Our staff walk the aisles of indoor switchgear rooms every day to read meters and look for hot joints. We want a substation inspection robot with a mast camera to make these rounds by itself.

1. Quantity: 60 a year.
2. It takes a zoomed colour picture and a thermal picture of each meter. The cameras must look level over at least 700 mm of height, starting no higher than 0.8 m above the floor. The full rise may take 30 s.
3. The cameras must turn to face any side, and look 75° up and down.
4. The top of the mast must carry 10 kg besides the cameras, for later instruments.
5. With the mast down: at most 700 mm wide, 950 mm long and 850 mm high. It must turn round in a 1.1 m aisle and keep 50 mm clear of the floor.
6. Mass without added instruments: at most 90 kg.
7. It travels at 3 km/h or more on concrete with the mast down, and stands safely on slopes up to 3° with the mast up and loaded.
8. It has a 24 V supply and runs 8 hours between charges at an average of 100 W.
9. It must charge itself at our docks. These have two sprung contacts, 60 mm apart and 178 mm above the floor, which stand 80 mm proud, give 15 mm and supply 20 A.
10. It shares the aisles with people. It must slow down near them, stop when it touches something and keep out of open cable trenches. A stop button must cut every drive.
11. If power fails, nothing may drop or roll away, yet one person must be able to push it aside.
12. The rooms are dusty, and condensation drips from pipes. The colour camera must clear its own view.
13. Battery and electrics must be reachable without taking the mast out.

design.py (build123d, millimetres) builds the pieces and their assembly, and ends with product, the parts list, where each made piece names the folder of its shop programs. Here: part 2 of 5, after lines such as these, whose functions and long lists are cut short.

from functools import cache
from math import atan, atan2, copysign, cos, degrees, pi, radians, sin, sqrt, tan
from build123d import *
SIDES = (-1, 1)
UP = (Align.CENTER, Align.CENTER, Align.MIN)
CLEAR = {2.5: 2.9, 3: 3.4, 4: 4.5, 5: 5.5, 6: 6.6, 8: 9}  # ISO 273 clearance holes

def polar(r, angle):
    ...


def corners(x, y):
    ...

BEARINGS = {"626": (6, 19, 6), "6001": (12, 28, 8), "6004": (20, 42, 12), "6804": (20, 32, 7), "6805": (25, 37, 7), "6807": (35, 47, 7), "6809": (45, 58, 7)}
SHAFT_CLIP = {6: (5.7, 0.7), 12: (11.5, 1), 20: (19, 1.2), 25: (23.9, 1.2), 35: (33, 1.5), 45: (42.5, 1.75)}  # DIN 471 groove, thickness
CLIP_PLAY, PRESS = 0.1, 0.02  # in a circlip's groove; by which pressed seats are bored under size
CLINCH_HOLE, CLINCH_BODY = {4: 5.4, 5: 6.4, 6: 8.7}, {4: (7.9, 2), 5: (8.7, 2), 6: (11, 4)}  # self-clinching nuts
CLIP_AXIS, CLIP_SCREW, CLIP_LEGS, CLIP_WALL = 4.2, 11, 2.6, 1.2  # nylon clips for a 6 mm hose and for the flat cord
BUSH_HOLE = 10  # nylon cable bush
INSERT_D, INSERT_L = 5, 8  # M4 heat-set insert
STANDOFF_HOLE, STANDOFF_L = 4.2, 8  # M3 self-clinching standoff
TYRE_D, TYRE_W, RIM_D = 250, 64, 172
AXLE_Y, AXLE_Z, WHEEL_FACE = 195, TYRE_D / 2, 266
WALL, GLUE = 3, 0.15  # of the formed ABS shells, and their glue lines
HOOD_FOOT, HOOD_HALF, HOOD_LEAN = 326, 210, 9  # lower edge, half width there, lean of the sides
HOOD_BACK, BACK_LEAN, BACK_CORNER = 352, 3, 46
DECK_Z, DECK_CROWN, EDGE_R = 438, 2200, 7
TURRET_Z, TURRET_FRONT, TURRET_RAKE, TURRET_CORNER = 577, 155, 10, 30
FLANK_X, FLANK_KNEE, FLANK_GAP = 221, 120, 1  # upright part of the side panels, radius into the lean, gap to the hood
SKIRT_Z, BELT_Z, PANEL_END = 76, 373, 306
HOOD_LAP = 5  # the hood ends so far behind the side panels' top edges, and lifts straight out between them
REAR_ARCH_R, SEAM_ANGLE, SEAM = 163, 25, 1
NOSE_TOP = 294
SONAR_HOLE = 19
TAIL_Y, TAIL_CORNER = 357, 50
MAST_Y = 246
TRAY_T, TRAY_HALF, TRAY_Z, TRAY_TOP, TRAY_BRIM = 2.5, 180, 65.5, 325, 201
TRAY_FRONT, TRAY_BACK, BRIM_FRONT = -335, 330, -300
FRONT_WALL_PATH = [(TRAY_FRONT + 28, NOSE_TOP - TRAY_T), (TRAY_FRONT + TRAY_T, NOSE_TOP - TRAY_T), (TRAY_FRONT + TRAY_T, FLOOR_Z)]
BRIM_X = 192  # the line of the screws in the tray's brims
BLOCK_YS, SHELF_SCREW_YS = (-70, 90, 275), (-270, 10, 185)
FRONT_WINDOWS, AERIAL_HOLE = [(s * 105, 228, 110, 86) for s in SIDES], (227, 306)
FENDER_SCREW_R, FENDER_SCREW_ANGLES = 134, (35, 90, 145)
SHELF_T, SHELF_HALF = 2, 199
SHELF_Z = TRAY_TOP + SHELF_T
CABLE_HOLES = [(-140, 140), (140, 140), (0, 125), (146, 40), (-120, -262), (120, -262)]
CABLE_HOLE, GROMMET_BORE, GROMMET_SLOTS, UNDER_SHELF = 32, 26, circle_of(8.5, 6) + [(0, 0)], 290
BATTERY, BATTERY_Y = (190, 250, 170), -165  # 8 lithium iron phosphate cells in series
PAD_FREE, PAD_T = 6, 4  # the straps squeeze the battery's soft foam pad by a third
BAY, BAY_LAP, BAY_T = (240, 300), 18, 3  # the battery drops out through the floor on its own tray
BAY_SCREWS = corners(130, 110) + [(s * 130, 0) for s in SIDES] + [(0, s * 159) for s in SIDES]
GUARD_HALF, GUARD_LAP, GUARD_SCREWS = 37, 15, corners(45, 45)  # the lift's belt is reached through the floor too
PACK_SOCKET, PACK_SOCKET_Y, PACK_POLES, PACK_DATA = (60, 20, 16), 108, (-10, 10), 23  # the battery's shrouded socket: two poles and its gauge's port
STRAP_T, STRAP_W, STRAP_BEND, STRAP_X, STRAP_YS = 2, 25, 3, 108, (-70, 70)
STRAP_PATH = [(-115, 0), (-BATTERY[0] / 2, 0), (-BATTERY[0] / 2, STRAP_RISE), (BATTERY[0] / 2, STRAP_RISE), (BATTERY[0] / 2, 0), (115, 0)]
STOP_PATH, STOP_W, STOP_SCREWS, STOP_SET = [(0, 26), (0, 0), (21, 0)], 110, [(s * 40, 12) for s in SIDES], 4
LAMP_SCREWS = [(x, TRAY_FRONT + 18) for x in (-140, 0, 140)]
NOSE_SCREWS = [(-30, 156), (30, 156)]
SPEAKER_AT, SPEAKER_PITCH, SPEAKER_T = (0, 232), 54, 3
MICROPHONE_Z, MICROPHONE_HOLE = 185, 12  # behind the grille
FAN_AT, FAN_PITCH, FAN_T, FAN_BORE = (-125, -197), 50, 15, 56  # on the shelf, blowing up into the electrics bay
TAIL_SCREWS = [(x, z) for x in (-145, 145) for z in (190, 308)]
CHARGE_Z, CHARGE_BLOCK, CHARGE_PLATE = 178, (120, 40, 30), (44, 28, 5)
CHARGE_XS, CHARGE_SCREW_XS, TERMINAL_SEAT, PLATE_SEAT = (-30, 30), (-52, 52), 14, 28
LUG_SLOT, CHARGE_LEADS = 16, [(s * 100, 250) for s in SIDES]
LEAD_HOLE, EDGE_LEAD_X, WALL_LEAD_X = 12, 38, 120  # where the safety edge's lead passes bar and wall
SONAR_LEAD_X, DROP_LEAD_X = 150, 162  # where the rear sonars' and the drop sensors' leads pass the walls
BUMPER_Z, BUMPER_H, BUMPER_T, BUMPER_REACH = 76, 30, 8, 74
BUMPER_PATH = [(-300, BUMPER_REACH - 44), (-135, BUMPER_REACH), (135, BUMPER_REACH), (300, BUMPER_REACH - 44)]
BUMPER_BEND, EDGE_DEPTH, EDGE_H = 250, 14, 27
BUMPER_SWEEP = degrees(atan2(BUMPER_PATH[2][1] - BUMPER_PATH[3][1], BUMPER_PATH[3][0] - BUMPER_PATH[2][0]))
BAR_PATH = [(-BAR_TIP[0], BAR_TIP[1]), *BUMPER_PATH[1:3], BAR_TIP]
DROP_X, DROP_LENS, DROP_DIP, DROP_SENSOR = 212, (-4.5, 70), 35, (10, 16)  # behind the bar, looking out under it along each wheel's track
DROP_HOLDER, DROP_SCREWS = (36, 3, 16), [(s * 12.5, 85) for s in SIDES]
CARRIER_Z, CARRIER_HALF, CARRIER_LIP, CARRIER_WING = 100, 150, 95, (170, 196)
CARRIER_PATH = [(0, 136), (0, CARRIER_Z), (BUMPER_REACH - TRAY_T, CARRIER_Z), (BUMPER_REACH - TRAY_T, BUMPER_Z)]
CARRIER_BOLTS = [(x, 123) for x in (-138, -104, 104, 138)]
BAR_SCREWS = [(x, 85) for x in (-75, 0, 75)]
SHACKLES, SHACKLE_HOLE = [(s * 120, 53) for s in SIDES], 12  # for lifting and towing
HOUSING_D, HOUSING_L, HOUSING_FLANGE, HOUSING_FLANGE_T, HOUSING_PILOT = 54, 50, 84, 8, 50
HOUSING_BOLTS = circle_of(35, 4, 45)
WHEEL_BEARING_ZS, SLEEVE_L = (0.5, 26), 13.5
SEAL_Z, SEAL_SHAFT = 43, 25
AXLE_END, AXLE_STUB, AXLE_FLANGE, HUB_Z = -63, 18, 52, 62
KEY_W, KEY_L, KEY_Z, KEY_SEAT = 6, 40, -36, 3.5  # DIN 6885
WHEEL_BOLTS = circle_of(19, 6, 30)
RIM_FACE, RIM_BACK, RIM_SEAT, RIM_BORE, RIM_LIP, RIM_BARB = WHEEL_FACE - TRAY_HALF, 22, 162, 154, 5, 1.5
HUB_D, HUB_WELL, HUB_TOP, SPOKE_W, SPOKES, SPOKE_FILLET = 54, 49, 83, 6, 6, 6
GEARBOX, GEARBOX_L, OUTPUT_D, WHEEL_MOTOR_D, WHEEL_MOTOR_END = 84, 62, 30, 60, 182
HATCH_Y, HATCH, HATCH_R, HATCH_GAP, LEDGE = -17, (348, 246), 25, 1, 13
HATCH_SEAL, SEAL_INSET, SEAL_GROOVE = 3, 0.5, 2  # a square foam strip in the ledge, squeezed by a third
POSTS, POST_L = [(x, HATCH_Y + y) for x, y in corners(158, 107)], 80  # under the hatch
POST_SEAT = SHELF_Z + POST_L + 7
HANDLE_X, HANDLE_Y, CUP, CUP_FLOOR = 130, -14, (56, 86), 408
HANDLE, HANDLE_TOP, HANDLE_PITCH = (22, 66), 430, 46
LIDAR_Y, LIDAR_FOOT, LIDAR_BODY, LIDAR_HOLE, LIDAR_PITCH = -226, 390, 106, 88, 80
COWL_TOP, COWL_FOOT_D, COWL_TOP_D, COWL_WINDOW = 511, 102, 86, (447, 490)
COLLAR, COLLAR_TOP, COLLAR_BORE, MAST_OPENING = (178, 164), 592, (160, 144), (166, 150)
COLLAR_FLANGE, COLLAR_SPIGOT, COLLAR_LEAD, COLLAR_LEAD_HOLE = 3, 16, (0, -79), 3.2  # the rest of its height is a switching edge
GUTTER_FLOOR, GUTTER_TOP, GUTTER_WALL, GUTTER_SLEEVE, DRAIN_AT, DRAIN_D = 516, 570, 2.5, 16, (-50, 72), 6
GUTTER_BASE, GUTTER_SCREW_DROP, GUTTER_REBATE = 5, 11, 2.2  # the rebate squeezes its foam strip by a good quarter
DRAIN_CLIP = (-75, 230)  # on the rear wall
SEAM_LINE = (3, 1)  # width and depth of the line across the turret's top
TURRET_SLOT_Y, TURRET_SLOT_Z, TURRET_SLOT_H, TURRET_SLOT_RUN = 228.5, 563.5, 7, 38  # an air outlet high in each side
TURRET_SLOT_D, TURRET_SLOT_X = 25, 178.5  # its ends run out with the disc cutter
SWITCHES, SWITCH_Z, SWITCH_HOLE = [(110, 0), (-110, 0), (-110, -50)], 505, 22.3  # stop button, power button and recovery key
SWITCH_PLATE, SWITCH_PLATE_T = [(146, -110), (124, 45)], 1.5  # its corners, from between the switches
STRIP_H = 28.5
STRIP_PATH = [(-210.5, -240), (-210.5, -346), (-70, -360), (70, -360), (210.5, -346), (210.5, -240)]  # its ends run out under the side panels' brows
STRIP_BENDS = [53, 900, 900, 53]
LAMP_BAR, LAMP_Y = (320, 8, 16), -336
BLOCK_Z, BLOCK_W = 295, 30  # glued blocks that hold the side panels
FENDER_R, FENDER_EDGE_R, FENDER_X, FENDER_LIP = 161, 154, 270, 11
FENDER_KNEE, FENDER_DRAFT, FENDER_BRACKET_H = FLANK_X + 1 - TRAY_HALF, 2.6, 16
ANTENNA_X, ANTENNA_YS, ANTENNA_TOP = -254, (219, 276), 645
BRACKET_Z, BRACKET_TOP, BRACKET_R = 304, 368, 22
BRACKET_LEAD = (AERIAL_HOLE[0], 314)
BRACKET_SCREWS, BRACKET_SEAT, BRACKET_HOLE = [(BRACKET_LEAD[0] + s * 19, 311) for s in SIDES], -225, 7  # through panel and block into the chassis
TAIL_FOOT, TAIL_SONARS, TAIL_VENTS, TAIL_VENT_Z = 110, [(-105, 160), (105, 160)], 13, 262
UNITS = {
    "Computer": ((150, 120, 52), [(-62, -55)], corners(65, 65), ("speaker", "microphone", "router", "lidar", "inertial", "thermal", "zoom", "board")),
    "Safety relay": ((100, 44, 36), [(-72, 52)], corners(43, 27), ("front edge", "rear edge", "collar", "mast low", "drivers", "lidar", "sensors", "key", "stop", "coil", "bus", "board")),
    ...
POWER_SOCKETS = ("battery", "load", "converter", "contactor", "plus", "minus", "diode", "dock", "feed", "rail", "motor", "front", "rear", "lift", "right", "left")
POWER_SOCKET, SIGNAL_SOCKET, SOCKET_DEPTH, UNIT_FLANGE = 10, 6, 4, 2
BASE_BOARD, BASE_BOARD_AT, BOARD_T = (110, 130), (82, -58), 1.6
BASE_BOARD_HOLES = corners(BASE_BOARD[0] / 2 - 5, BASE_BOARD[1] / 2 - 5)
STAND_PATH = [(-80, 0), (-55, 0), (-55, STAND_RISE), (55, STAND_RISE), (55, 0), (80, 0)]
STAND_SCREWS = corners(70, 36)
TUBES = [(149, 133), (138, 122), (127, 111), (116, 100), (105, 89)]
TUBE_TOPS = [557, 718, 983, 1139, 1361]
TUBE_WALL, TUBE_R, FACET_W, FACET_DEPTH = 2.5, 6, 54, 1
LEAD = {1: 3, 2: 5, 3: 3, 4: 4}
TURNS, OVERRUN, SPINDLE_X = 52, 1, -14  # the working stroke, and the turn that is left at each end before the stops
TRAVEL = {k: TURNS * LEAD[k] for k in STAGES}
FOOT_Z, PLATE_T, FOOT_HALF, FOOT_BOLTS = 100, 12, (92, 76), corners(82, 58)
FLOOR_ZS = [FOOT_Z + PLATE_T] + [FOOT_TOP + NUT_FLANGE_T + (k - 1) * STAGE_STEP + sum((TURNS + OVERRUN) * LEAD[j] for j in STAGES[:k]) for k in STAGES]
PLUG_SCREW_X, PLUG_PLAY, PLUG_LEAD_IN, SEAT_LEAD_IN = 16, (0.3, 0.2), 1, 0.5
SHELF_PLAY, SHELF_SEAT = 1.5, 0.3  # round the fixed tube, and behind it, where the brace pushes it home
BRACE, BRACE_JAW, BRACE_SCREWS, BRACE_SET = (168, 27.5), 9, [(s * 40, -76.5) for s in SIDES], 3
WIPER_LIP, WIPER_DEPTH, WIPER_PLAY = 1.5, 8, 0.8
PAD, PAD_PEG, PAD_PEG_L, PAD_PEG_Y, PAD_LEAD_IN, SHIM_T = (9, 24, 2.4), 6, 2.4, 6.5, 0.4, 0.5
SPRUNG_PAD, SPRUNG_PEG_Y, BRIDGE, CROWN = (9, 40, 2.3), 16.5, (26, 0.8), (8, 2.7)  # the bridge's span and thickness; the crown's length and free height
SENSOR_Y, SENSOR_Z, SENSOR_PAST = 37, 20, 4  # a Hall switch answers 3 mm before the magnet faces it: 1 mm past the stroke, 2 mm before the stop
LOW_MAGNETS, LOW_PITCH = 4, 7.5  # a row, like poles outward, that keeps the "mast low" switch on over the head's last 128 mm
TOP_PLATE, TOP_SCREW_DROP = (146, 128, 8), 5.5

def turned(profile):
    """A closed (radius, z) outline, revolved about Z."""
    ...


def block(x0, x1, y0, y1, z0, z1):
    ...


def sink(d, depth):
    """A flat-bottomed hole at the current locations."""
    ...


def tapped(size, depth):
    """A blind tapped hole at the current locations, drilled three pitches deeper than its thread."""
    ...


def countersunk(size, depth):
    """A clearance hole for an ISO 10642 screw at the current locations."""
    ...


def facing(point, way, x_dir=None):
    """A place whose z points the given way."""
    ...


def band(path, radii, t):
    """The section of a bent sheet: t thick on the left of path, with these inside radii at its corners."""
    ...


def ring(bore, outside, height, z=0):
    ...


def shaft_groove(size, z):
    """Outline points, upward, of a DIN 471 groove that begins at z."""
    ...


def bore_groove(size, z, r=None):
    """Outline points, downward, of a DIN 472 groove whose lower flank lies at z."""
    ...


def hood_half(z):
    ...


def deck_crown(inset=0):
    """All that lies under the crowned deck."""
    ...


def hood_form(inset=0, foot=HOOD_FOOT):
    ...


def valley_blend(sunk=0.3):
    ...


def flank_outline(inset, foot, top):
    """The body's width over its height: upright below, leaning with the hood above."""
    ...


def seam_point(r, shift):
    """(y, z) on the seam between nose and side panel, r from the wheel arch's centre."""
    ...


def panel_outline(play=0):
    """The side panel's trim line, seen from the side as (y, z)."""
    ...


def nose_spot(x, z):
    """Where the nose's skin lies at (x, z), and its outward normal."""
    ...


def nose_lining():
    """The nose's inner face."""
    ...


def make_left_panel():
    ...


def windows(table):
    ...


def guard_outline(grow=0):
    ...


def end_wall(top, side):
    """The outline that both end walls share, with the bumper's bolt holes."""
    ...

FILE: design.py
def make_front_wall():
    with BuildPart() as wall:
        extrude(Plane.YZ * band(FRONT_WALL_PATH[::-1], [TRAY_T], TRAY_T), amount=TRAY_HALF, both=True)
        extrude(Plane.XZ * end_wall(NOSE_TOP, -1), amount=400, dir=(0, -1, 0), mode=Mode.INTERSECT)
        with BuildSketch(Plane.XZ):
            add(windows(FRONT_WINDOWS))
            with Locations(*NOSE_SCREWS):
                Circle(CLEAR[4] / 2)
            with Locations((0, MICROPHONE_Z)):
                Circle(MICROPHONE_HOLE / 2 + 0.1)
            with Locations(SPEAKER_AT):
                Circle(27)
                with GridLocations(SPEAKER_PITCH, SPEAKER_PITCH, 2, 2):
                    Circle(CLINCH_HOLE[4] / 2)
        extrude(amount=400, mode=Mode.SUBTRACT)
        with Locations(*[(x, y, NOSE_TOP) for x, y in LAMP_SCREWS]):
            sink(CLINCH_HOLE[4], TRAY_T)
    return wall.part


def make_rear_wall():
    with BuildPart() as wall:
        with BuildSketch():
            add(end_wall(TRAY_TOP - 2 * TRAY_T, 1))
            with Locations(*[(s * SONAR_LEAD_X, TAIL_SONARS[0][1]) for s in SIDES], *CHARGE_LEADS):
                Circle(LEAD_HOLE / 2, mode=Mode.SUBTRACT)
            with Locations(*TAIL_SCREWS, *[(x, CHARGE_Z) for x in CHARGE_SCREW_XS]):
                Circle(CLEAR[4] / 2, mode=Mode.SUBTRACT)
            with Locations((DRAIN_CLIP[0] + CLIP_SCREW, DRAIN_CLIP[1])):
                Circle(CLINCH_HOLE[4] / 2, mode=Mode.SUBTRACT)
        extrude(amount=TRAY_T)
    return wall.part


def make_bumper_carrier():
    """y runs outward from the end wall. Its wings back the bar, so that only the last 100 mm stand free."""
    (x0, y0), (x1, y1) = BUMPER_PATH[2:]
    root, tip = [(x, y0 + (y1 - y0) * (x - x0) / (x1 - x0) - 0.3) for x in CARRIER_WING]
    with BuildPart() as carrier:
        extrude(Plane.YZ * band(CARRIER_PATH, [TRAY_T] * 2, TRAY_T), amount=tip[0], both=True)
        with BuildSketch():
            half = [(CARRIER_HALF, 0), (CARRIER_HALF, 12), (root[0], 36), (tip[0], 36), tip, root, (CARRIER_LIP, root[1]), (CARRIER_LIP, BUMPER_REACH)]
            Polygon(*half, *[(-x, y) for x, y in half[::-1]], align=None)
        extrude(amount=200, mode=Mode.INTERSECT)
        with Locations(*[facing((x, TRAY_T, z), (0, 1, 0)) for x, z in CARRIER_BOLTS]):
            sink(CLEAR[6], TRAY_T)
        with Locations(*[facing((x, BUMPER_REACH, z), (0, 1, 0)) for x, z in BAR_SCREWS]):
            sink(CLINCH_HOLE[4], TRAY_T)
        with Locations(facing((EDGE_LEAD_X, BUMPER_REACH, BAR_SCREWS[0][1]), (0, 1, 0))):
            sink(BUSH_HOLE, TRAY_T)
        with Locations(*[(x, y, CARRIER_Z + TRAY_T) for x, y in SHACKLES]):
            sink(SHACKLE_HOLE, TRAY_T)
    return carrier.part


def drop_places():
    """On the back of the bar's swept ends, y pointing outward."""
    x, y = BUMPER_PATH[2]
    return [Pos(s * DROP_X, y - (DROP_X - x) * tan(radians(BUMPER_SWEEP))) * Rot(0, 0, -s * BUMPER_SWEEP) for s in SIDES]


def drop_lens():
    return facing((0, *DROP_LENS), (0, *polar(1, -DROP_DIP)))


def drop_screws(behind=0):
    return [facing((x, -behind, z), (0, -1, 0)) for x, z in DROP_SCREWS]


def make_drop_holder():
    (w, t, high), (d, long) = DROP_HOLDER, DROP_SENSOR
    with BuildPart() as holder:
        with BuildSketch(Plane.XZ):
            with Locations((0, BUMPER_Z + high / 2)):
                RectangleRounded(w, high, 3)
        extrude(amount=t)
        with BuildSketch(Plane.YZ):  # web
            Polygon((-t / 2, BUMPER_Z + high), (-long + t, BUMPER_Z + t), (DROP_LENS[0] - 1, DROP_LENS[1] + t), (-t / 2, BUMPER_Z), align=None)
        extrude(amount=t, both=True)
        with Locations(drop_lens() * Pos(0, 0, -long - 1.5)):
            Cylinder(d / 2 + 2, long + 1.5, align=UP)
        with Locations(drop_lens()):
            sink(d + 0.2, long)
            sink(d - 4, long + 1.5)
        with Locations(*drop_screws(t)):
            sink(CLEAR[3], t)
    return holder.part


def make_drop_sensor():
    r, long = DROP_SENSOR[0] / 2, DROP_SENSOR[1]
    return turned([(0, -long), (r - 0.5, -long), (r, 0.5 - long), (r, 0), (r - 1, 0), (r - 1, -0.5), (0, -0.5)])


def make_bumper_bar():
    with BuildPart() as bar:
        extrude(Plane.XY.offset(BUMPER_Z) * band(BAR_PATH, [BUMPER_BEND] * 2, BUMPER_T), amount=BUMPER_H, dir=(0, 0, 1))
        with Locations(*[facing((x, BUMPER_REACH + BUMPER_T, z), (0, 1, 0)) for x, z in BAR_SCREWS]):
            countersunk(4, BUMPER_T)
        with Locations(facing((EDGE_LEAD_X, BUMPER_REACH + BUMPER_T, BAR_SCREWS[0][1]), (0, 1, 0))):
            sink(BUSH_HOLE, BUMPER_T)
        with Locations(*[place * at for place in drop_places() for at in drop_screws()]):
            sink(3, BUMPER_T)
    return bar.part


def make_safety_edge():
    """Its switching ends cover the bar's, which lead in a turn on the spot."""
    with BuildPart() as edge:
        extrude(Plane.XY.offset(BUMPER_Z) * band(BUMPER_PATH, [BUMPER_BEND] * 2, BUMPER_T + EDGE_DEPTH), amount=EDGE_H, dir=(0, 0, 1))
        upright = edge.edges().filter_by(Axis.Z).sort_by(Axis.X)
        fillet([upright[0], upright[-1]], EDGE_DEPTH)
        outer = edge.faces().filter_by(lambda f: abs(f.normal_at().Z) < 0.1 and f.normal_at().Y > -0.5)
        fillet(outer.edges().filter_by(Plane.XY), EDGE_H / 2 - 2)
        extrude(Plane.XY.offset(BUMPER_Z) * band(BAR_PATH, [BUMPER_BEND] * 2, BUMPER_T), amount=EDGE_H, dir=(0, 0, 1), mode=Mode.SUBTRACT)
    return edge.part


def make_battery():
    with BuildPart() as battery:
        Box(*BATTERY, align=UP)
        fillet(battery.edges().filter_by(Axis.Y), 6)
        with Locations((0, PACK_SOCKET_Y, BATTERY[2])):
            Box(*PACK_SOCKET, align=UP)
        with Locations(*[(x, PACK_SOCKET_Y, BATTERY[2] + PACK_SOCKET[2]) for x in PACK_POLES]):
            sink(POWER_SOCKET, SOCKET_DEPTH)
        with Locations((PACK_DATA, PACK_SOCKET_Y, BATTERY[2] + PACK_SOCKET[2])):
            sink(SIGNAL_SOCKET, SOCKET_DEPTH)
    return battery.part


def make_battery_pad():
    with BuildPart() as pad:
        with BuildSketch():
            RectangleRounded(BATTERY[0] - 14, BATTERY[1] - 6, 8)
            RectangleRounded(BATTERY[0] - 74, BATTERY[1] - 66, 8, mode=Mode.SUBTRACT)
        extrude(amount=PAD_FREE)
    return pad.part


def make_battery_strap():
    with BuildPart() as strap:
        extrude(Plane.XZ * band(STRAP_PATH, [STRAP_BEND] * 4, STRAP_T), amount=STRAP_W / 2, both=True)
        with Locations(*[(s * STRAP_X, 0, STRAP_T) for s in SIDES]):
            sink(CLEAR[4], STRAP_T)
    return strap.part


def battery_ends():
    """On its tray at each end of the battery, y pointing away from it."""
    return [Rot(0, 0, turn) * Pos(0, BATTERY[1] / 2 + 0.2) for turn in (180, 0)]


def battery_screws():
    """Those of the straps, then those of the stops, where they enter the tray."""
    return [Pos(s * STRAP_X, y) for y in STRAP_YS for s in SIDES] + [end * Pos(at) for end in battery_ends() for at in STOP_SCREWS]


def make_battery_stop():
    """Slotted, to be pushed up against the battery."""
    with BuildPart() as stop:
        extrude(Plane.YZ * band(STOP_PATH, [2], SHELF_T), amount=STOP_W / 2, both=True)
        with BuildSketch():
            with Locations(*STOP_SCREWS):
                SlotOverall(CLEAR[4] + STOP_SET, CLEAR[4], rotation=90)
        extrude(amount=SHELF_T, mode=Mode.SUBTRACT)
    return stop.part


def make_battery_tray():
    with BuildPart() as tray:
        with BuildSketch():
            RectangleRounded(BAY[0] + 2 * BAY_LAP, BAY[1] + 2 * BAY_LAP, 12)
            with Locations(*BAY_SCREWS):
                Circle(CLEAR[4] / 2, mode=Mode.SUBTRACT)
            with Locations(*battery_screws()):
                Circle(CLINCH_HOLE[4] / 2, mode=Mode.SUBTRACT)
        extrude(amount=BAY_T)
    return tray.part


def make_belt_guard():
    """A tub round the lift's belt, pushed up through the floor; z = 0 is the floor's underside."""
    with BuildPart() as guard:
        extrude(guard_outline(-0.5), amount=FOOT_Z - TRAY_Z - 1.5)
        extrude(guard_outline(-WALL), amount=FOOT_Z - TRAY_Z, mode=Mode.SUBTRACT)
        extrude(guard_outline(GUARD_LAP), amount=-WALL)
        with Locations(*GUARD_SCREWS):
            sink(CLEAR[4], WALL)
    return guard.part


def make_charge_block():
    """z runs rearward from the end wall. Each plate lies in a pocket and is drawn against a brass sleeve, so that no plastic lies in the contact."""
    # The plates lie 63 inside the rear edge. The dock's two sprung contacts stand 80 proud of it, over the bumper, and give 15
    with BuildPart() as holder:
        with BuildSketch():
            RectangleRounded(*CHARGE_BLOCK[:2], 5)
        extrude(amount=CHARGE_BLOCK[2])
        with BuildSketch(Plane.XY.offset(PLATE_SEAT)):
            with Locations(*[(x, 0) for x in CHARGE_XS]):
                RectangleRounded(CHARGE_PLATE[0] + 0.8, CHARGE_PLATE[1] + 0.8, 5.4)
        extrude(amount=CHARGE_PLATE[2], mode=Mode.SUBTRACT)
        with Locations(*[facing((x, 0, 0), (0, 0, -1)) for x in CHARGE_SCREW_XS]):
            tapped(4, 12)
        with Locations(*[facing((x, 0, 0), (0, 0, -1)) for x in CHARGE_XS]):
            sink(8.2, PLATE_SEAT)
        with BuildSketch():  # slots for the cable lugs, open to the top
            with Locations(*[(x, -CHARGE_BLOCK[1] / 2) for x in CHARGE_XS]):
                SlotCenterToCenter(CHARGE_BLOCK[1], LUG_SLOT, rotation=90)
        extrude(amount=TERMINAL_SEAT, mode=Mode.SUBTRACT)
    return holder.part


def make_charge_plate():
    with BuildPart() as plate:
        with BuildSketch():
            RectangleRounded(*CHARGE_PLATE[:2], 5)
            Circle(2.5, mode=Mode.SUBTRACT)
        extrude(amount=CHARGE_PLATE[2])
    return plate.part


def housing_profile():
    bore = BEARINGS["6004"][1]
    back, r = 0.5 - TRAY_T, bore / 2
    return [(r - 2.5, back), (HOUSING_PILOT / 2 - 0.5, back), (HOUSING_PILOT / 2, back + 0.5), (HOUSING_PILOT / 2, 0), (HOUSING_FLANGE / 2, 0), (HOUSING_FLANGE / 2, HOUSING_FLANGE_T),
            (HOUSING_D / 2, HOUSING_FLANGE_T), (HOUSING_D / 2, HOUSING_L - 1), (HOUSING_D / 2 - 1, HOUSING_L), (r + 0.8, HOUSING_L), (r, HOUSING_L - 0.8),
            *bore_groove(bore, WHEEL_BEARING_ZS[1] + BEARINGS["6004"][2]), (r, WHEEL_BEARING_ZS[0]), (r - 2.5, WHEEL_BEARING_ZS[0])]


def make_axle_housing():
    with BuildPart() as housing:
        add(turned(housing_profile()))
        with Locations(*HOUSING_BOLTS):
            Hole(CLEAR[6] / 2)
    return housing.part


def axle_profile():
    bore, _, width = BEARINGS["6004"]
    r, shoulder, step = bore / 2, WHEEL_BEARING_ZS[1] + width, -TRAY_T - 0.5
    return [(0, AXLE_END), (AXLE_STUB / 2 - 1, AXLE_END), (AXLE_STUB / 2 - 0.01, AXLE_END + 1), (AXLE_STUB / 2 - 0.01, step), (r - 0.5, step), (r, step + 0.5),
            *shaft_groove(bore, WHEEL_BEARING_ZS[0] - SHAFT_CLIP[bore][1] - CLIP_PLAY), (r, shoulder), (SEAL_SHAFT / 2 - 0.5, shoulder), (SEAL_SHAFT / 2, shoulder + 1.5),
            (SEAL_SHAFT / 2, HUB_Z - 9), (AXLE_FLANGE / 2, HUB_Z - 9), (AXLE_FLANGE / 2, HUB_Z), (r - 0.03, HUB_Z), (r - 0.03, HUB_TOP - 1), (r - 1, HUB_TOP), (0, HUB_TOP)]


def make_axle():
    with BuildPart() as axle:
        add(turned(axle_profile()))
        with Locations(*WHEEL_BOLTS):
            Hole(2.5)
        with BuildSketch(Plane.YZ.offset(AXLE_STUB / 2 - KEY_SEAT)):
            with Locations((0, KEY_Z)):
                SlotOverall(KEY_L, KEY_W, rotation=90)
        extrude(amount=KEY_W, mode=Mode.SUBTRACT)
    return axle.part


def sleeve_profile():
    return [(10.1, 0), (11.9, 0), (11.9, SLEEVE_L), (10.1, SLEEVE_L)]


def make_bearing_sleeve():
    return turned(sleeve_profile())


def make_axle_seal():
    r0, r1 = SEAL_SHAFT / 2, BEARINGS["6004"][1] / 2
    return turned([(r1, 0), (r1, 7), (r0 + 1.5, 7), (r0, 2), (r0 + 1.6, 0.4), (r0 + 2.6, 0.4), (r0 + 2.6, 5), (r1 - 2, 5), (r1 - 2, 0)])


def rim_profile():
    """The tyre is stretched on over a barb, which then keeps it from creeping off."""
    r = RIM_SEAT / 2
    barb = [(r - 1, RIM_BACK), (r + RIM_BARB, RIM_BACK + 4), (r + RIM_BARB, RIM_BACK + 8), (r, RIM_BACK + 8)]
    return [(10, HUB_Z), (RIM_BORE / 2, HUB_Z), (RIM_BORE / 2, RIM_BACK), *barb, (r, RIM_FACE - RIM_LIP), (RIM_D / 2, RIM_FACE - RIM_LIP), (RIM_D / 2, RIM_FACE),
            (HUB_WELL / 2, RIM_FACE), (HUB_WELL / 2, HUB_TOP), (10, HUB_TOP)]


def make_rim():
    with BuildPart() as rim:
        add(turned(rim_profile()))
        with BuildSketch(Plane.XY.offset(HUB_Z)) as gaps:
            Circle(RIM_BORE / 2)
            Circle(HUB_D / 2, mode=Mode.SUBTRACT)
            with PolarLocations(RIM_BORE / 4, SPOKES):
                Rectangle(RIM_BORE / 2 + 2, SPOKE_W, mode=Mode.SUBTRACT)
            fillet(gaps.vertices(), SPOKE_FILLET)
        extrude(amount=RIM_FACE - HUB_Z, mode=Mode.SUBTRACT)
        with Locations(*WHEEL_BOLTS):
            Hole(CLEAR[5] / 2)
    return rim.part


def make_tyre():
    """Its bore is drawn as it is sold, 4 mm under the seat over which it is stretched."""
    r, bore, back, front = TYRE_D / 2, RIM_SEAT - 4, RIM_FACE - 1 - TYRE_W, RIM_FACE - 1
    with BuildPart() as tyre:
        with BuildSketch(Plane.XZ) as section:
            Polygon((bore / 2, RIM_BACK), (RIM_D / 2 + 6, back), (r, back), (r, front), (RIM_D / 2 + 6, front), (RIM_D / 2 + 0.5, RIM_FACE - RIM_LIP), (bore / 2, RIM_FACE - RIM_LIP), align=None)
            fillet(section.vertices().group_by(Axis.X)[-1], 18)
            with Locations(*[(r, (back + front) / 2 + 11 * k) for k in (-1, 0, 1)]):
                Rectangle(5, 3, mode=Mode.SUBTRACT)
        revolve(axis=Axis.Z)
    return tyre.part


def output_form(play=0):
    """The gearbox's output wheel with its hub."""
    r, back, middle = OUTPUT_D / 2 + play, -TRAY_T - GEARBOX_L, -TRAY_T - GEARBOX_L / 2
    return turned([(0, back), (r, back), (r, middle - 6 - play), (r + 6, middle - 6 - play), (r + 6, middle + 6 + play), (r, middle + 6 + play), (r, -TRAY_T - (not play)), (0, -TRAY_T - (not play))])


def make_wheel_motor():
    """Right-angle gearbox with a hollow shaft; motor, brake and encoder lie toward +x."""
    middle = -TRAY_T - GEARBOX_L / 2
    with BuildPart() as case:
        with BuildSketch(Plane.XY.offset(-TRAY_T)):
            RectangleRounded(GEARBOX, GEARBOX, 12)
        extrude(amount=-GEARBOX_L)
        with Locations(facing((GEARBOX / 2, 0, middle), (1, 0, 0))):
            add(turned([(0, 0), (26, 0), (26, 18), (WHEEL_MOTOR_D / 2, 18), (WHEEL_MOTOR_D / 2, 92), (28, 92), (28, 120), (22, 120), (22, WHEEL_MOTOR_END - GEARBOX / 2), (0, WHEEL_MOTOR_END - GEARBOX / 2)]))
        add(output_form(0.03), mode=Mode.SUBTRACT)
        with Locations(*[(x, y, -TRAY_T) for x, y in HOUSING_BOLTS]):
            sink(6, 12)
    return case.part


def make_wheel_motor_output():
    with BuildPart() as output:
        add(output_form())
        Hole(AXLE_STUB / 2)
        add(block(0, AXLE_STUB / 2 + KEY_W - KEY_SEAT + 0.3, -KEY_W / 2, KEY_W / 2, -100, 0), mode=Mode.SUBTRACT)
    return output.part


def hatch_outline(grow=0, corner=None):
    with BuildSketch(Plane.XY.offset(POST_SEAT - 30)) as outline:
        with Locations((0, HATCH_Y)):
            RectangleRounded(HATCH[0] + 2 * grow, HATCH[1] + 2 * grow, corner or HATCH_R + grow)
    return outline.sketch


def switch_place(x, rise=0):
    y = HOOD_BACK - (SWITCH_Z - HOOD_FOOT) * tan(radians(BACK_LEAN))
    return facing((0, y, SWITCH_Z), (0, cos(radians(BACK_LEAN)), sin(radians(BACK_LEAN))), (-1, 0, 0)) * Pos(-x, rise)


def make_switch_plate():
    """Glued behind the turret's back wall, which comes off the forming tool too thin to take a blow on the stop button."""
    with BuildPart() as plate:
        with BuildSketch() as outline:
            Polygon(*SWITCH_PLATE, *[(-x, y) for x, y in SWITCH_PLATE[::-1]], align=None)
            fillet(outline.vertices(), 10)
            with Locations(*[(-x, rise) for x, rise in SWITCHES]):
                Circle(SWITCH_HOLE / 2 + 0.35, mode=Mode.SUBTRACT)
        extrude(amount=SWITCH_PLATE_T)
    return plate.part


def hood_relief():
    """What is trimmed off each side of the hood, where the side panel hides it, as (y, z)."""
    with BuildSketch() as relief:
        with Locations((0, -HOOD_LAP)):
            add(panel_outline(SEAM / 2))
        fillet(relief.vertices().sort_by_distance((PANEL_END, BELT_Z))[0], HOOD_LAP - 1)
    return relief.sketch


def make_hood():
    with BuildPart() as hood:
        add(hood_form())
        add(valley_blend())
        add(hood_form(WALL, HOOD_FOOT - 5), mode=Mode.SUBTRACT)
        extrude(Plane.YZ * hood_relief(), amount=FLANK_X, both=True, mode=Mode.SUBTRACT)
        extrude(hatch_outline(HATCH_GAP), amount=80, mode=Mode.SUBTRACT)
        with Locations((0, LIDAR_Y, DECK_Z + 1)):
            sink(LIDAR_HOLE, 10)
        with BuildSketch(Plane.XY.offset(TURRET_Z)):
            with Locations((0, MAST_Y)):
                RectangleRounded(*MAST_OPENING, 8)
        extrude(amount=-WALL, mode=Mode.SUBTRACT)
        with BuildSketch(Plane.XY.offset(TURRET_Z)):
            with Locations((0, MAST_Y)):
                Rectangle(2 * HOOD_HALF, SEAM_LINE[0])
        extrude(amount=-SEAM_LINE[1], mode=Mode.SUBTRACT)
        with BuildSketch(Plane.XY.offset(TURRET_SLOT_Z)):
            with Locations(*[(s * TURRET_SLOT_X, TURRET_SLOT_Y) for s in SIDES]):
                SlotCenterToCenter(TURRET_SLOT_RUN, TURRET_SLOT_D, rotation=90)
        extrude(amount=TURRET_SLOT_H, mode=Mode.SUBTRACT)
        with Locations(*[switch_place(*at) * Pos(0, 0, 1) for at in SWITCHES]):
            sink(SWITCH_HOLE, WALL + 2)
        with Locations((COLLAR_LEAD[0], MAST_Y + COLLAR_LEAD[1], TURRET_Z)):
            sink(COLLAR_LEAD_HOLE, WALL)
    return hood.part


def seal_track(sunk, play=0):
    """A band just inside the hatch's edge, from so far under the ledge upward."""
    with BuildPart() as track:
        extrude(hatch_outline(play - SEAL_INSET), amount=80)
        extrude(hatch_outline(-play - SEAL_INSET - HATCH_SEAL), amount=80, mode=Mode.SUBTRACT)
        add(deck_crown(WALL + sunk), mode=Mode.SUBTRACT)
    return track.part


def make_hatch_seal():
    """Drawn free."""
    with BuildPart() as seal:
        add(seal_track(SEAL_GROOVE))
        add(deck_crown(WALL + SEAL_GROOVE - HATCH_SEAL), mode=Mode.INTERSECT)
    return seal.part


def make_hatch_frame():
    """Glued under the deck: the hatch's ledge, and the bosses that hold the hood down."""
    with BuildPart() as frame:
        extrude(hatch_outline(11), amount=80)
        extrude(hatch_outline(-LEDGE, 45), amount=80, mode=Mode.SUBTRACT)
        add(deck_crown(WALL + 4), mode=Mode.SUBTRACT)
        with Locations(*[(x, y, SHELF_Z + POST_L) for x, y in POSTS]):
            Cylinder(11, 40, align=UP)
        add(deck_crown(WALL), mode=Mode.INTERSECT)
        add(seal_track(SEAL_GROOVE, 0.1), mode=Mode.SUBTRACT)
        with Locations(*[(x, y, POST_SEAT) for x, y in POSTS]):
            Cylinder(7.5, 40, align=UP, mode=Mode.SUBTRACT)
            countersunk(5, 10)
    return frame.part


def make_hatch():
    cups = [(s * HANDLE_X, HANDLE_Y) for s in SIDES]
    with BuildPart() as hatch:
        extrude(hatch_outline(), amount=80)
        add(deck_crown(WALL), mode=Mode.SUBTRACT)
        with BuildSketch(Plane.XY.offset(CUP_FLOOR - WALL)):
            with Locations(*cups):
                RectangleRounded(CUP[0] + 4, CUP[1] + 4, 8)
        extrude(amount=50)
        with Locations(*[(x, y, POST_SEAT + 0.1) for x, y in POSTS]):
            Cylinder(7, 40, align=UP)
            Cylinder(5.05, 3, align=UP, mode=Mode.SUBTRACT)
        with BuildSketch(Plane.XY.offset(DECK_Z - 14)):  # ribs
            with Locations((0, HATCH_Y - 65), (0, HATCH_Y + 65)):
                Rectangle(280, 3)
        extrude(amount=20)
        add(deck_crown(), mode=Mode.INTERSECT)
        with BuildSketch(Plane.XY.offset(CUP_FLOOR)):
            with Locations(*cups):
                RectangleRounded(*CUP, 6)
        extrude(amount=50, mode=Mode.SUBTRACT)
        with Locations(*[(x, y + s * HANDLE_PITCH / 2, CUP_FLOOR) for x, y in cups for s in SIDES]):
            sink(CLEAR[4], WALL)
    return hatch.part


def make_handle():
    high = HANDLE_TOP - CUP_FLOOR
    with BuildPart() as handle:
        with BuildSketch(Plane.XY.offset(high - 9)):
            SlotOverall(HANDLE[1], HANDLE[0], rotation=90)
        extrude(amount=9)
        fillet(handle.faces().sort_by(Axis.Z)[-1].edges(), 4)
        with Locations(*[(0, s * HANDLE_PITCH / 2) for s in SIDES]):
            Cylinder(6, high - 9, align=UP)
            Cylinder(INSERT_D / 2, INSERT_L + 2, align=UP, mode=Mode.SUBTRACT)
    return handle.part


def make_collar():
    """Its spigot reaches into the gutter, which centres the hood on the mast."""
    with BuildPart() as collar:
        with BuildSketch():
            RectangleRounded(*COLLAR, 14)
        extrude(amount=COLLAR_FLANGE)
        with BuildSketch():
            RectangleRounded(MAST_OPENING[0] - 0.6, MAST_OPENING[1] - 0.6, 8)
        extrude(amount=-COLLAR_SPIGOT)
        chamfer(collar.faces().sort_by(Axis.Z)[0].edges(), PLUG_LEAD_IN)
        with BuildSketch():
            RectangleRounded(*COLLAR_BORE, 5)
        extrude(amount=30, both=True, mode=Mode.SUBTRACT)
        with Locations(COLLAR_LEAD):
            Hole(COLLAR_LEAD_HOLE / 2)
    return collar.part


def make_collar_edge():
    """A rubber switching edge all round the collar's mouth. The cap cannot reach a finger without pressing it on to this edge,
    which answers at 25 N; the lift then stops within 2.5 mm, of the 6 that the rubber gives, and may only rise."""
    with BuildPart() as edge:
        with BuildSketch():
            RectangleRounded(*COLLAR, 14)
            RectangleRounded(*COLLAR_BORE, 5, mode=Mode.SUBTRACT)
        extrude(amount=COLLAR_TOP - TURRET_Z - COLLAR_FLANGE)
        fillet(edge.faces().sort_by(Axis.Z)[-1].edges(), 3)
    return edge.part


def gutter_screws(out):
    """On the fixed tube's two flanks, so far outside its size; z = 0 is the gutter's floor."""
    return [on_side(face, 0, -GUTTER_SCREW_DROP, -out) for face in tube_faces(0)[1::2]]


def make_gutter_seal():
    """Drawn free."""
    with BuildPart() as seal:
        extrude(tube_outline(0, -GUTTER_REBATE), amount=HATCH_SEAL, dir=(0, 0, -1))
        extrude(tube_outline(0, HATCH_SEAL - GUTTER_REBATE), amount=HATCH_SEAL, dir=(0, 0, -1), mode=Mode.SUBTRACT)
    return seal.part

def make_gutter():
    """Screwed and sealed round the fixed tube under the collar: what runs down the mast is led out behind the chassis. z = 0 is its floor."""
    with BuildPart() as gutter:
        with BuildSketch(Plane.XY.offset(-GUTTER_BASE)):
            RectangleRounded(*[size + 2 * GUTTER_WALL for size in MAST_OPENING], 8 + GUTTER_WALL)
        extrude(amount=GUTTER_TOP - GUTTER_FLOOR + GUTTER_BASE)
        with BuildSketch():
            RectangleRounded(*MAST_OPENING, 8)
        extrude(amount=GUTTER_TOP - GUTTER_FLOOR, mode=Mode.SUBTRACT)
        with BuildSketch():
            RectangleRounded(*[size + 2 * GUTTER_WALL for size in TUBES[0]], TUBE_R + GUTTER_WALL)
            with Locations(DRAIN_AT):
                Circle(DRAIN_D / 2 + 2)
        extrude(amount=-GUTTER_SLEEVE)
        extrude(tube_outline(0, -PLUG_PLAY[0]), amount=GUTTER_SLEEVE, dir=(0, 0, -1), mode=Mode.SUBTRACT)
        extrude(tube_outline(0, -GUTTER_REBATE), amount=HATCH_SEAL, dir=(0, 0, -1), mode=Mode.SUBTRACT)
        with Locations(*gutter_screws(GUTTER_WALL)):
            sink(CLEAR[3], GUTTER_WALL + FACET_DEPTH)
        with Locations(DRAIN_AT):
            sink(DRAIN_D - 2, GUTTER_SLEEVE)
        with Locations(facing((*DRAIN_AT, -GUTTER_SLEEVE), (0, 0, -1))):
            sink(DRAIN_D + 0.2, GUTTER_SLEEVE - 2 * WALL)  # the hose is bonded in here
    return gutter.part


def make_lidar_cowl():
    foot = DECK_Z - 4
    with BuildPart() as cowl:
        add(turned([(COWL_FOOT_D / 2 - 6, foot), (COWL_FOOT_D / 2, foot), (COWL_TOP_D / 2, COWL_TOP - 2), (COWL_TOP_D / 2 - 2, COWL_TOP), (0, COWL_TOP), (0, COWL_TOP - 3), (COWL_TOP_D / 2 - 3, COWL_TOP - 3)]))
        add(deck_crown(), mode=Mode.SUBTRACT)
        with BuildSketch(Plane.XY.offset(COWL_WINDOW[0])):
            Polygon((0, 0), (-70, 25), (-70, -70), (70, -70), (70, 25), align=None)
        extrude(amount=COWL_WINDOW[1] - COWL_WINDOW[0], mode=Mode.SUBTRACT)
    return cowl.part


def make_lidar_body():
    with BuildPart() as body:
        with BuildSketch():
            RectangleRounded(LIDAR_BODY, LIDAR_BODY, 14)
        extrude(amount=38)
        Cylinder(42, COWL_WINDOW[0] - LIDAR_FOOT, align=UP)
        with Locations(*[facing((x, y, 0), (0, 0, -1)) for x, y in corners(LIDAR_PITCH / 2, LIDAR_PITCH / 2)]):
            sink(4, 10)
    return body.part


def make_lidar_window():
    with BuildPart() as window:
        with Locations((0, 0, COWL_WINDOW[0] - LIDAR_FOOT)):
            Cone(40, 37, 59.5, align=UP)
    return window.part


def make_lidar_stand():
    with BuildPart() as stand:
        extrude(Plane.XZ * band(STAND_PATH, [SHELF_T] * 4, SHELF_T), amount=50, both=True)
        with Locations(*STAND_SCREWS, *corners(LIDAR_PITCH / 2, LIDAR_PITCH / 2)):
            Hole(CLEAR[4] / 2)
    return stand.part


def make_light_strip():
    with BuildPart() as strip:
        extrude(band(STRIP_PATH, STRIP_BENDS, WALL), amount=STRIP_H, dir=(0, 0, 1))
    return strip.part


def make_lamp_shelf():
    """Glued on the nose's upper edge; carries the light strip and ties the nose to the chassis."""
    edge = [(p.X, p.Y) for p, _ in (nose_spot(x, NOSE_TOP) for x in (0, 70, 130, 165, 185, 200, 210, 216, 220))]
    inner, back = TRAY_HALF + 3, seam_point((NOSE_TOP + WALL - AXLE_Z) / cos(radians(SEAM_ANGLE)), -SEAM / 2)[0]
    with BuildPart() as shelf:
        with BuildSketch():
            with BuildLine():
                Spline(*[(-x, y) for x, y in edge[:0:-1]], *edge)
                half = [edge[-1], (edge[-1][0], back), (inner, back), (inner, BRIM_FRONT - 7)]
                Polyline(*half, *[(-x, y) for x, y in half[::-1]])
            make_face()
            with Locations(*LAMP_SCREWS):
                Circle(CLEAR[4] / 2, mode=Mode.SUBTRACT)
        extrude(amount=WALL)
    return shelf.part


def make_lamp_bar():
    with BuildPart() as bar:
        Box(*LAMP_BAR, align=UP)
    return bar.part


def make_nose_block():
    z = NOSE_SCREWS[0][1]
    with BuildPart() as nose_block:
        with BuildSketch(Plane.XZ.offset(-TRAY_FRONT)):
            with Locations((0, z)):
                RectangleRounded(84, 22, 4)
                RectangleRounded(36, 14, 3, mode=Mode.SUBTRACT)
        extrude(amount=60)
        add(Solid.extrude(nose_lining(), (0, -40, 0)), mode=Mode.SUBTRACT)
        with Locations(*[facing((x, TRAY_FRONT, z), (0, 1, 0)) for x, z in NOSE_SCREWS]):
            sink(INSERT_D, INSERT_L + 2)
    return nose_block.part


def make_panel_block():
    with BuildPart() as panel_block:
        extrude(Plane.XZ * flank_outline(WALL, SKIRT_Z, BELT_Z), amount=BLOCK_W / 2, both=True)
        add(block(TRAY_HALF + 4, FLANK_X, -BLOCK_W, BLOCK_W, BLOCK_Z, TRAY_TOP - TRAY_T), mode=Mode.INTERSECT)
        with Locations((BRIM_X, 0, TRAY_TOP - TRAY_T)):
            sink(INSERT_D, INSERT_L + 2)
    return panel_block.part


def arch_section(r):
    """The rear wheel arch as seen from the side, about its axle: round above, upright below."""
    with BuildSketch() as arch:
        Circle(r)
        Rectangle(2 * r, 2 * r, align=(Align.CENTER, Align.MAX))
    return arch.sketch


def fender_radius(z):
    """Of the part that lies within the body; z runs outward from the tray's side."""
    return FENDER_R + (FENDER_KNEE - z) * tan(radians(FENDER_DRAFT))


def fender_form(inset=0, foot=0.3, legs=AXLE_Z - SKIRT_Z + 4):
    """z runs outward from the tray's side, y is up."""
    edge = FENDER_X - TRAY_HALF - inset
    corner = (FENDER_EDGE_R + inset * (FENDER_R - FENDER_EDGE_R) / (edge + inset - FENDER_KNEE) - inset, edge)
    with BuildPart() as form:
        with BuildSketch(Plane.XZ) as section:
            Polygon((0, foot), (fender_radius(foot) - inset, foot), (FENDER_R - inset, FENDER_KNEE), corner, (0, edge), align=None)
            fillet(section.vertices().sort_by_distance(corner)[0], 2 * WALL - inset)
        revolve(axis=Axis.Z, revolution_arc=180)
        extrude(form.faces().filter_by(Plane.XZ), amount=legs, dir=(0, -1, 0))
    return form.part


def make_fender():
    with BuildPart() as fender:
        add(fender_form())
        add(fender_form(WALL, -5, AXLE_Z), mode=Mode.SUBTRACT)
        extrude(arch_section(FENDER_EDGE_R - FENDER_LIP), amount=FENDER_X, mode=Mode.SUBTRACT)
    return fender.part


def make_fender_bracket():
    """Glued inside the fender, on its x axis."""
    low, high = (fender_radius(z) - WALL - GLUE for z in (0, FENDER_BRACKET_H))
    with BuildPart() as bracket:
        with BuildSketch(Plane.XZ.rotated((0, 0, -5))):
            Polygon((FENDER_SCREW_R - 6, 0), (low, 0), (high, FENDER_BRACKET_H), (high - WALL, FENDER_BRACKET_H), (FENDER_SCREW_R + 8, WALL), (FENDER_SCREW_R - 6, WALL), align=None)
        revolve(axis=Axis.Z, revolution_arc=10)
        with Locations((FENDER_SCREW_R, 0, WALL)):
            sink(CLEAR[4], WALL)
    return bracket.part


def flank_place(y, z, depth=0):
    """On the leaning part of the right side panel, depth under its skin, facing inward."""
    lean = radians(HOOD_LEAN)
    return facing((-hood_half(z) - FLANK_GAP - WALL, y, z), (cos(lean), 0, -sin(lean))) * Pos(0, 0, depth)


def make_right_panel():
    with BuildPart() as panel:
        add(mirror(make_left_panel(), Plane.YZ, mode=Mode.PRIVATE))
        with Locations(*[flank_place(y, z, WALL + 1) for y, z in BRACKET_SCREWS]):
            sink(BRACKET_HOLE, WALL + 2)
        with Locations(flank_place(*BRACKET_LEAD, WALL + 1)):
            sink(10, WALL + 2)
    return panel.part


def make_antenna_bracket():
    with BuildPart() as bracket:
        with BuildSketch(Plane.XY.offset(BRACKET_Z)) as plan:
            Polygon((-200, ANTENNA_YS[0] - BRACKET_R - 8), (-200, ANTENNA_YS[1] + BRACKET_R), (ANTENNA_X, ANTENNA_YS[1] + BRACKET_R), (ANTENNA_X, ANTENNA_YS[0] - BRACKET_R), align=None)
            with Locations(*[(ANTENNA_X, y) for y in ANTENNA_YS]):
                Circle(BRACKET_R)
        extrude(amount=BRACKET_TOP - BRACKET_Z)
        split(bisect_by=Plane(flank_place(0, BRACKET_Z)), keep=Keep.BOTTOM)
        with BuildSketch(Plane.XY.offset(BRACKET_Z + WALL)):  # room for the plugs and leads
            with Locations(*[(ANTENNA_X, y) for y in ANTENNA_YS]):
                Circle(12)
            with Locations((ANTENNA_X + 13, sum(ANTENNA_YS) / 2)):
                RectangleRounded(18, ANTENNA_YS[1] - ANTENNA_YS[0] + 8, 4)
        extrude(amount=BRACKET_TOP - BRACKET_Z - 18, mode=Mode.SUBTRACT)
        with Locations(*[(ANTENNA_X, y, BRACKET_TOP) for y in ANTENNA_YS]):
            sink(16.1, 20)
        with Locations(*[facing((BRACKET_SEAT, y, z), (1, 0, 0)) for y, z in BRACKET_SCREWS]):
            Cylinder(CLEAR[5] / 2, 20, align=UP, mode=Mode.SUBTRACT)
            sink(9.5, 60)
        with Locations(flank_place(*BRACKET_LEAD)):
            sink(10, 34)
    return bracket.part


def make_antenna_block():
    """Fills the gap between side panel and chassis, so that a knock on an antenna goes into steel."""
    top = TRAY_TOP - 2 * TRAY_T
    with BuildPart() as spacer:
        extrude(Plane.XZ * flank_outline(WALL, SKIRT_Z, BELT_Z), amount=28, both=True)
        add(block(TRAY_HALF, FLANK_X, -28, 28, BLOCK_Z, top), mode=Mode.INTERSECT)
        with Locations(*[facing((TRAY_HALF, y - AERIAL_HOLE[0], z), (-1, 0, 0)) for y, z in BRACKET_SCREWS]):
            sink(CLEAR[5], 50)
        with Locations(facing((TRAY_HALF, 0, AERIAL_HOLE[1] + 1.5), (-1, 0, 0))):
            sink(19, 50)
    return spacer.part


def make_antenna_base():
    return turned([(0, -15), (8, -15), (8, 0), (9.5, 0), (9.5, 97), (8, 99), (8, 104), (10.5, 106), (10.5, 120), (8, 120), (8, 110), (0, 110)])


def make_antenna_rod():
    top = ANTENNA_TOP - BRACKET_TOP
    return turned([(0, 110), (7.95, 110), (7.95, 120), (10, 120), (10, top - 16), (11, top - 16), (11, top - 2), (9, top), (0, top)])


@cache
def tail_form(inset=0):
    half = flank_outline(inset, TAIL_FOOT - 20, BELT_Z + 20)
    with BuildPart() as tail:
        extrude(Plane.XZ.offset(inset - TAIL_Y) * half, amount=TAIL_CORNER + 12 - inset, dir=(0, -1, 0))
        fillet(tail.faces().sort_by(Axis.Y)[-1].edges().filter_by(lambda e: e.bounding_box().min.X > 100), TAIL_CORNER - inset)
        mirror(about=Plane.YZ)
    return tail.part


def tail_cutouts():
    """As seen from behind, in (x, z)."""
    with BuildSketch() as cuts:
        for s in SIDES:
            Polygon(*[(s * x, z) for x, z in [(TRAY_HALF - 2, 90), (240, 90), (240, 292), (TRAY_HALF - 2, 172)][::s]], align=None)
        fillet(cuts.vertices().filter_by_position(Axis.Y, 171, 173), 30)
        with Locations((0, CHARGE_Z)):
            RectangleRounded(CHARGE_BLOCK[0] + 3, CHARGE_BLOCK[1] + 3, 6)
        with Locations((0, TAIL_VENT_Z)):
            with GridLocations(11, 0, TAIL_VENTS, 1):
                SlotOverall(56, 6, rotation=90)
    return cuts.sketch


def make_tail():
    with BuildPart() as tail:
        add(tail_form())
        add(tail_form(WALL), mode=Mode.SUBTRACT)
        add(block(-250, 250, PANEL_END + SEAM, 400, TAIL_FOOT, BELT_Z), mode=Mode.INTERSECT)
        with BuildSketch(Plane.XZ):
            add(tail_cutouts())
            with Locations(*TAIL_SCREWS):
                Circle(CLEAR[4] / 2)
            with Locations(*TAIL_SONARS):
                Circle(SONAR_HOLE / 2)
        extrude(amount=-400, mode=Mode.SUBTRACT)
    return tail.part


def make_sonar():
    r = SONAR_HOLE / 2
    return turned([(0, -18), (r - 1, -18), (r, -17), (r, 0.1), (12, 0.1), (12, 1.2), (11, 2.2), (8, 2.2), (8, 1.7), (0, 1.7)])


def make_microphone():
    r = MICROPHONE_HOLE / 2
    return turned([(0, -16), (r - 0.5, -16), (r, -15.5), (r, 0), (r + 2, 0), (r + 2, 2), (2, 2), (2, 1), (0, 1)])


def make_panel_switch(head, rise):
    """A 22 mm panel switch with its collar and contact block."""
    return turned([(0, -42), (10.5, -42), (10.5, -16), (11, -16), (11, 0), (14.8, 0), (14.8, 6), (9, 8), (9, rise - 10), (head / 2, rise - 10), (head / 2, rise - 4), (head / 2 - 5, rise), (0, rise)])


def make_key_switch():
    """Its key is out."""
    return turned([(0, -42), (10.5, -42), (10.5, -16), (11, -16), (11, 0), (14.8, 0), (14.8, 9), (9.5, 9), (9.5, 14), (0, 14)])


def make_switch_nut():
    return ring(22, 29, 6, -6)


def make_shelf():
    with BuildPart() as shelf:
        with BuildSketch():
            with Locations((0, (BRIM_FRONT + TRAY_BACK - 8) / 2)):
                RectangleRounded(2 * SHELF_HALF, TRAY_BACK - 8 - BRIM_FRONT, 16)
            with Locations((0, MAST_Y + (SHELF_SEAT - SHELF_PLAY) / 2)):
                RectangleRounded(TUBES[0][0] + 2 * SHELF_PLAY, TUBES[0][1] + SHELF_PLAY + SHELF_SEAT, TUBE_R, mode=Mode.SUBTRACT)
            with Locations(FAN_AT):
                Circle(FAN_BORE / 2, mode=Mode.SUBTRACT)
                with GridLocations(FAN_PITCH, FAN_PITCH, 2, 2):
                    Circle(CLINCH_HOLE[4] / 2, mode=Mode.SUBTRACT)
            with Locations(*CABLE_HOLES):
                Circle(CABLE_HOLE / 2, mode=Mode.SUBTRACT)
            with Locations(*[(s * BRIM_X, y) for s in SIDES for y in SHELF_SCREW_YS + BLOCK_YS]):
                Circle(CLEAR[4] / 2, mode=Mode.SUBTRACT)
            with Locations(*unit_screws(4), *unit_screws(2), *[(x, LIDAR_Y + y) for x, y in STAND_SCREWS], *[(x, MAST_Y + y) for x, y in BRACE_SCREWS]):
                Circle(CLINCH_HOLE[4] / 2, mode=Mode.SUBTRACT)
            with Locations(*POSTS):
                Circle(CLEAR[5] / 2, mode=Mode.SUBTRACT)
            with Locations(*[(BASE_BOARD_AT[0] + x, BASE_BOARD_AT[1] + y) for x, y in BASE_BOARD_HOLES]):
                Circle(STANDOFF_HOLE / 2, mode=Mode.SUBTRACT)
        extrude(amount=SHELF_T)
    return shelf.part


def make_mast_brace():
    """A jaw on the shelf. Its two flanks push the fixed tube's front corners back, and its slots let it be set without play."""
    (w, d), front = BRACE, -TUBES[0][1] / 2 - 1
    flank = (TUBES[0][0] + TUBES[0][1]) / 2 - TUBE_R * (2 - sqrt(2))  # x - y along the tangent to the tube's corner
    half = [(w / 2, front + BRACE_JAW + 1 - d), (w / 2, front + BRACE_JAW + 1), (flank + front + BRACE_JAW + 1, front + BRACE_JAW + 1), (flank + front, front)]
    with BuildPart() as brace:
        with BuildSketch() as outline:
            Polygon(*half, *[(-x, y) for x, y in half[::-1]], align=None)
            fillet(outline.vertices().group_by(Axis.Y)[0], 4)
            with Locations(*BRACE_SCREWS):
                SlotCenterToCenter(BRACE_SET, CLEAR[4], rotation=90, mode=Mode.SUBTRACT)
        extrude(amount=SHELF_T)
    return brace.part


def unit_screws(count):
    """Of the units that have so many screws."""
    return [(x + u, y + v) for _, places, holes, _ in UNITS.values() if len(holes) == count for x, y in places for u, v in holes]


def unit_sockets(name):
    """Place and size of each socket, in a row along the unit's front, or in two where one is too short."""
    (w, d, h), _, _, names = UNITS[name]
    size = {socket: POWER_SOCKET if socket in POWER_SOCKETS else SIGNAL_SOCKET for socket in names}
    rows = [names] if sum(size.values()) + len(names) < w else [names[: len(names) // 2], names[len(names) // 2 :]]
    sockets = {}
    for n, row in enumerate(rows):
        sizes = [size[socket] for socket in row]
        gap = (w - sum(sizes)) / (len(sizes) + 1)
        sockets |= {socket: ((sum(sizes[:k]) + (k + 1) * gap + (sizes[k] - w) / 2, 8 + 16 * n - d / 2, h), sizes[k]) for k, socket in enumerate(row)}
    return sockets


@cache
def make_unit(name):
    """A boxed electric unit: fins and a row of keyed sockets on top, and a flange that is screwed down from above."""
    (w, d, h), _, holes, _ = UNITS[name]
    rim = 5 if len(holes) == 4 else 8
    with BuildPart() as unit:
        with BuildSketch():
            RectangleRounded(w, d, 3)
        extrude(amount=h)
        with BuildSketch():
            RectangleRounded(max(w, 2 * (holes[-1][0] + rim)), max(d, 2 * (holes[-1][1] + rim)), 3)
            with Locations(*holes):
                Circle(CLEAR[4] / 2, mode=Mode.SUBTRACT)
        extrude(amount=UNIT_FLANGE)
        if "driver" in name or name in ("Computer", "Converter"):
            with Locations((0, 18, h)):
                with GridLocations(8, 0, int(w / 8) - 1, 1):
                    Box(4, d, 12, mode=Mode.SUBTRACT)
        if name == "Battery isolator":  # its handle
            with Locations((0, 8, h)):
                Cylinder(12, 4, align=UP)
                Box(26, 6, 14, align=UP)
        for at, size in unit_sockets(name).values():
            with Locations(at):
                Box(size, size, 2 * SOCKET_DEPTH, mode=Mode.SUBTRACT)
    return unit.part


def make_board(size, holes):
    with BuildPart() as board:
        with BuildSketch():
            Rectangle(*size)
            with Locations(*holes):
                Circle(1.6, mode=Mode.SUBTRACT)
        extrude(amount=BOARD_T)
    return board.part


def make_base_board():
    return make_board(BASE_BOARD, BASE_BOARD_HOLES)


def make_speaker():
    with BuildPart() as speaker:
        with BuildSketch():
            RectangleRounded(66, 66, 8)
            with GridLocations(SPEAKER_PITCH, SPEAKER_PITCH, 2, 2):
                Circle(CLEAR[4] / 2, mode=Mode.SUBTRACT)
        extrude(amount=SPEAKER_T)
        add(turned([(0, SPEAKER_T), (29, SPEAKER_T), (18, 16), (21, 16), (21, 27), (0, 27)]))
        Cone(27, 10, 9, align=UP, mode=Mode.SUBTRACT)
    return speaker.part


def make_fan():
    with BuildPart() as fan:
        with BuildSketch():
            RectangleRounded(60, 60, 4)
            Circle(FAN_BORE / 2, mode=Mode.SUBTRACT)
            Circle(13)
            with PolarLocations(20, 7):
                Rectangle(18, 6, rotation=25)
            with GridLocations(FAN_PITCH, FAN_PITCH, 2, 2):
                Circle(CLEAR[4] / 2, mode=Mode.SUBTRACT)
        extrude(amount=FAN_T)
    return fan.part


@cache
def tube_outline(k, inset=0):
    """Each side has a shallow lengthwise facet."""
    w, d = TUBES[k]
    mouth, floor = FACET_W / 2 + FACET_DEPTH + 0.414 * inset, FACET_W / 2 + 0.414 * inset
    with BuildSketch() as outline:
        RectangleRounded(w - 2 * inset, d - 2 * inset, TUBE_R - inset)
        with Locations(*tube_faces(k, inset)):
            Polygon((-mouth, 0), (-floor, -FACET_DEPTH), (floor, -FACET_DEPTH), (mouth, 0), align=None, mode=Mode.SUBTRACT)
    return outline.sketch


def tube_faces(k, inset=0):
    """The middle of each side, with y pointing outward: rear, right, front, left."""
    return [Rot(0, 0, 90 * n) * Pos(0, TUBES[k][1 - n % 2] / 2 - inset) for n in range(4)]


def tube_section(k):
    with BuildSketch() as section:
        add(tube_outline(k))
        add(tube_outline(k, TUBE_WALL), mode=Mode.SUBTRACT)
    return section.sketch


def tube_length(k):
    return TUBE_TOPS[k] - FLOOR_ZS[k] - WIPER_LIP * (k < 4)


def on_side(face, x, z, depth=0):
    return face * facing((x, -depth, z), (0, 1, 0), (1, 0, 0))


def pad_places(k, sprung=False):
    """Close to the corners, where the walls are stiff: a row at the foot, and a row that meets the outer tube's wiper as the upper stop.
    Two sides have plain pads, and the two that face them have sprung ones."""
    if k == 0:
        return []
    half, top = (SPRUNG_PAD if sprung else PAD)[1] / 2, TUBE_TOPS[k - 1] - WIPER_LIP - WIPER_DEPTH - OVERRUN * LEAD[k] - FLOOR_ZS[k]
    return [on_side(face, s * (TUBES[k][n % 2] / 2 - TUBE_R - PAD[0] / 2), z) for n, face in enumerate(tube_faces(k)) if n // 2 == sprung for z in (half, top - half) for s in SIDES]


def plug_screws(k, z=PLATE_T / 2):
    return [on_side(face, s * PLUG_SCREW_X, z, FACET_DEPTH) for face in tube_faces(k)[::2] for s in SIDES]


def sensor_places(k):
    """The magnets in the first moving tube, and the switches that they pass in the fixed one: two limits, and "mast low" for the safety relay."""
    top = FLOOR_ZS[1] + SENSOR_Z
    low = top - TRAVEL[1]
    row = [n * LOW_PITCH for n in range(LOW_MAGNETS)]
    spots = {0: [(SENSOR_Y, low - SENSOR_PAST), (SENSOR_Y, top + SENSOR_PAST), (-SENSOR_Y, low + row[-1])], 1: [(SENSOR_Y, top), *[(-SENSOR_Y, top + z) for z in row]]}.get(k, [])
    return [facing((TUBES[k][0] / 2, y, z - FLOOR_ZS[k]), (1, 0, 0)) for y, z in spots]


def tube_holes(k):
    screws = plug_screws(k) + (plug_screws(k, tube_length(k) - TOP_SCREW_DROP) if k == 4 else [])
    pegs = [at * Pos(0, s * y) for sprung, y in enumerate((PAD_PEG_Y, SPRUNG_PEG_Y)) for at in pad_places(k, sprung) for s in SIDES]
    return [(at, CLEAR[4]) for at in screws] + [(at, PAD_PEG) for at in pegs] + [(at, 6 if k else 8) for at in sensor_places(k)]


def tube_threads(k):
    return [Pos(0, 0, GUTTER_FLOOR - FLOOR_ZS[0]) * at for at in gutter_screws(-FACET_DEPTH) if k == 0]


def make_tube(k):
    with BuildPart() as tube:
        extrude(tube_section(k), amount=tube_length(k), dir=(0, 0, 1))
        for d in {d for _, d in tube_holes(k)}:
            with Locations(*[at for at, size in tube_holes(k) if size == d]):
                sink(d, TUBE_WALL)
        for at in tube_threads(k):
            with Locations(at):
                sink(3, TUBE_WALL)
    return tube.part
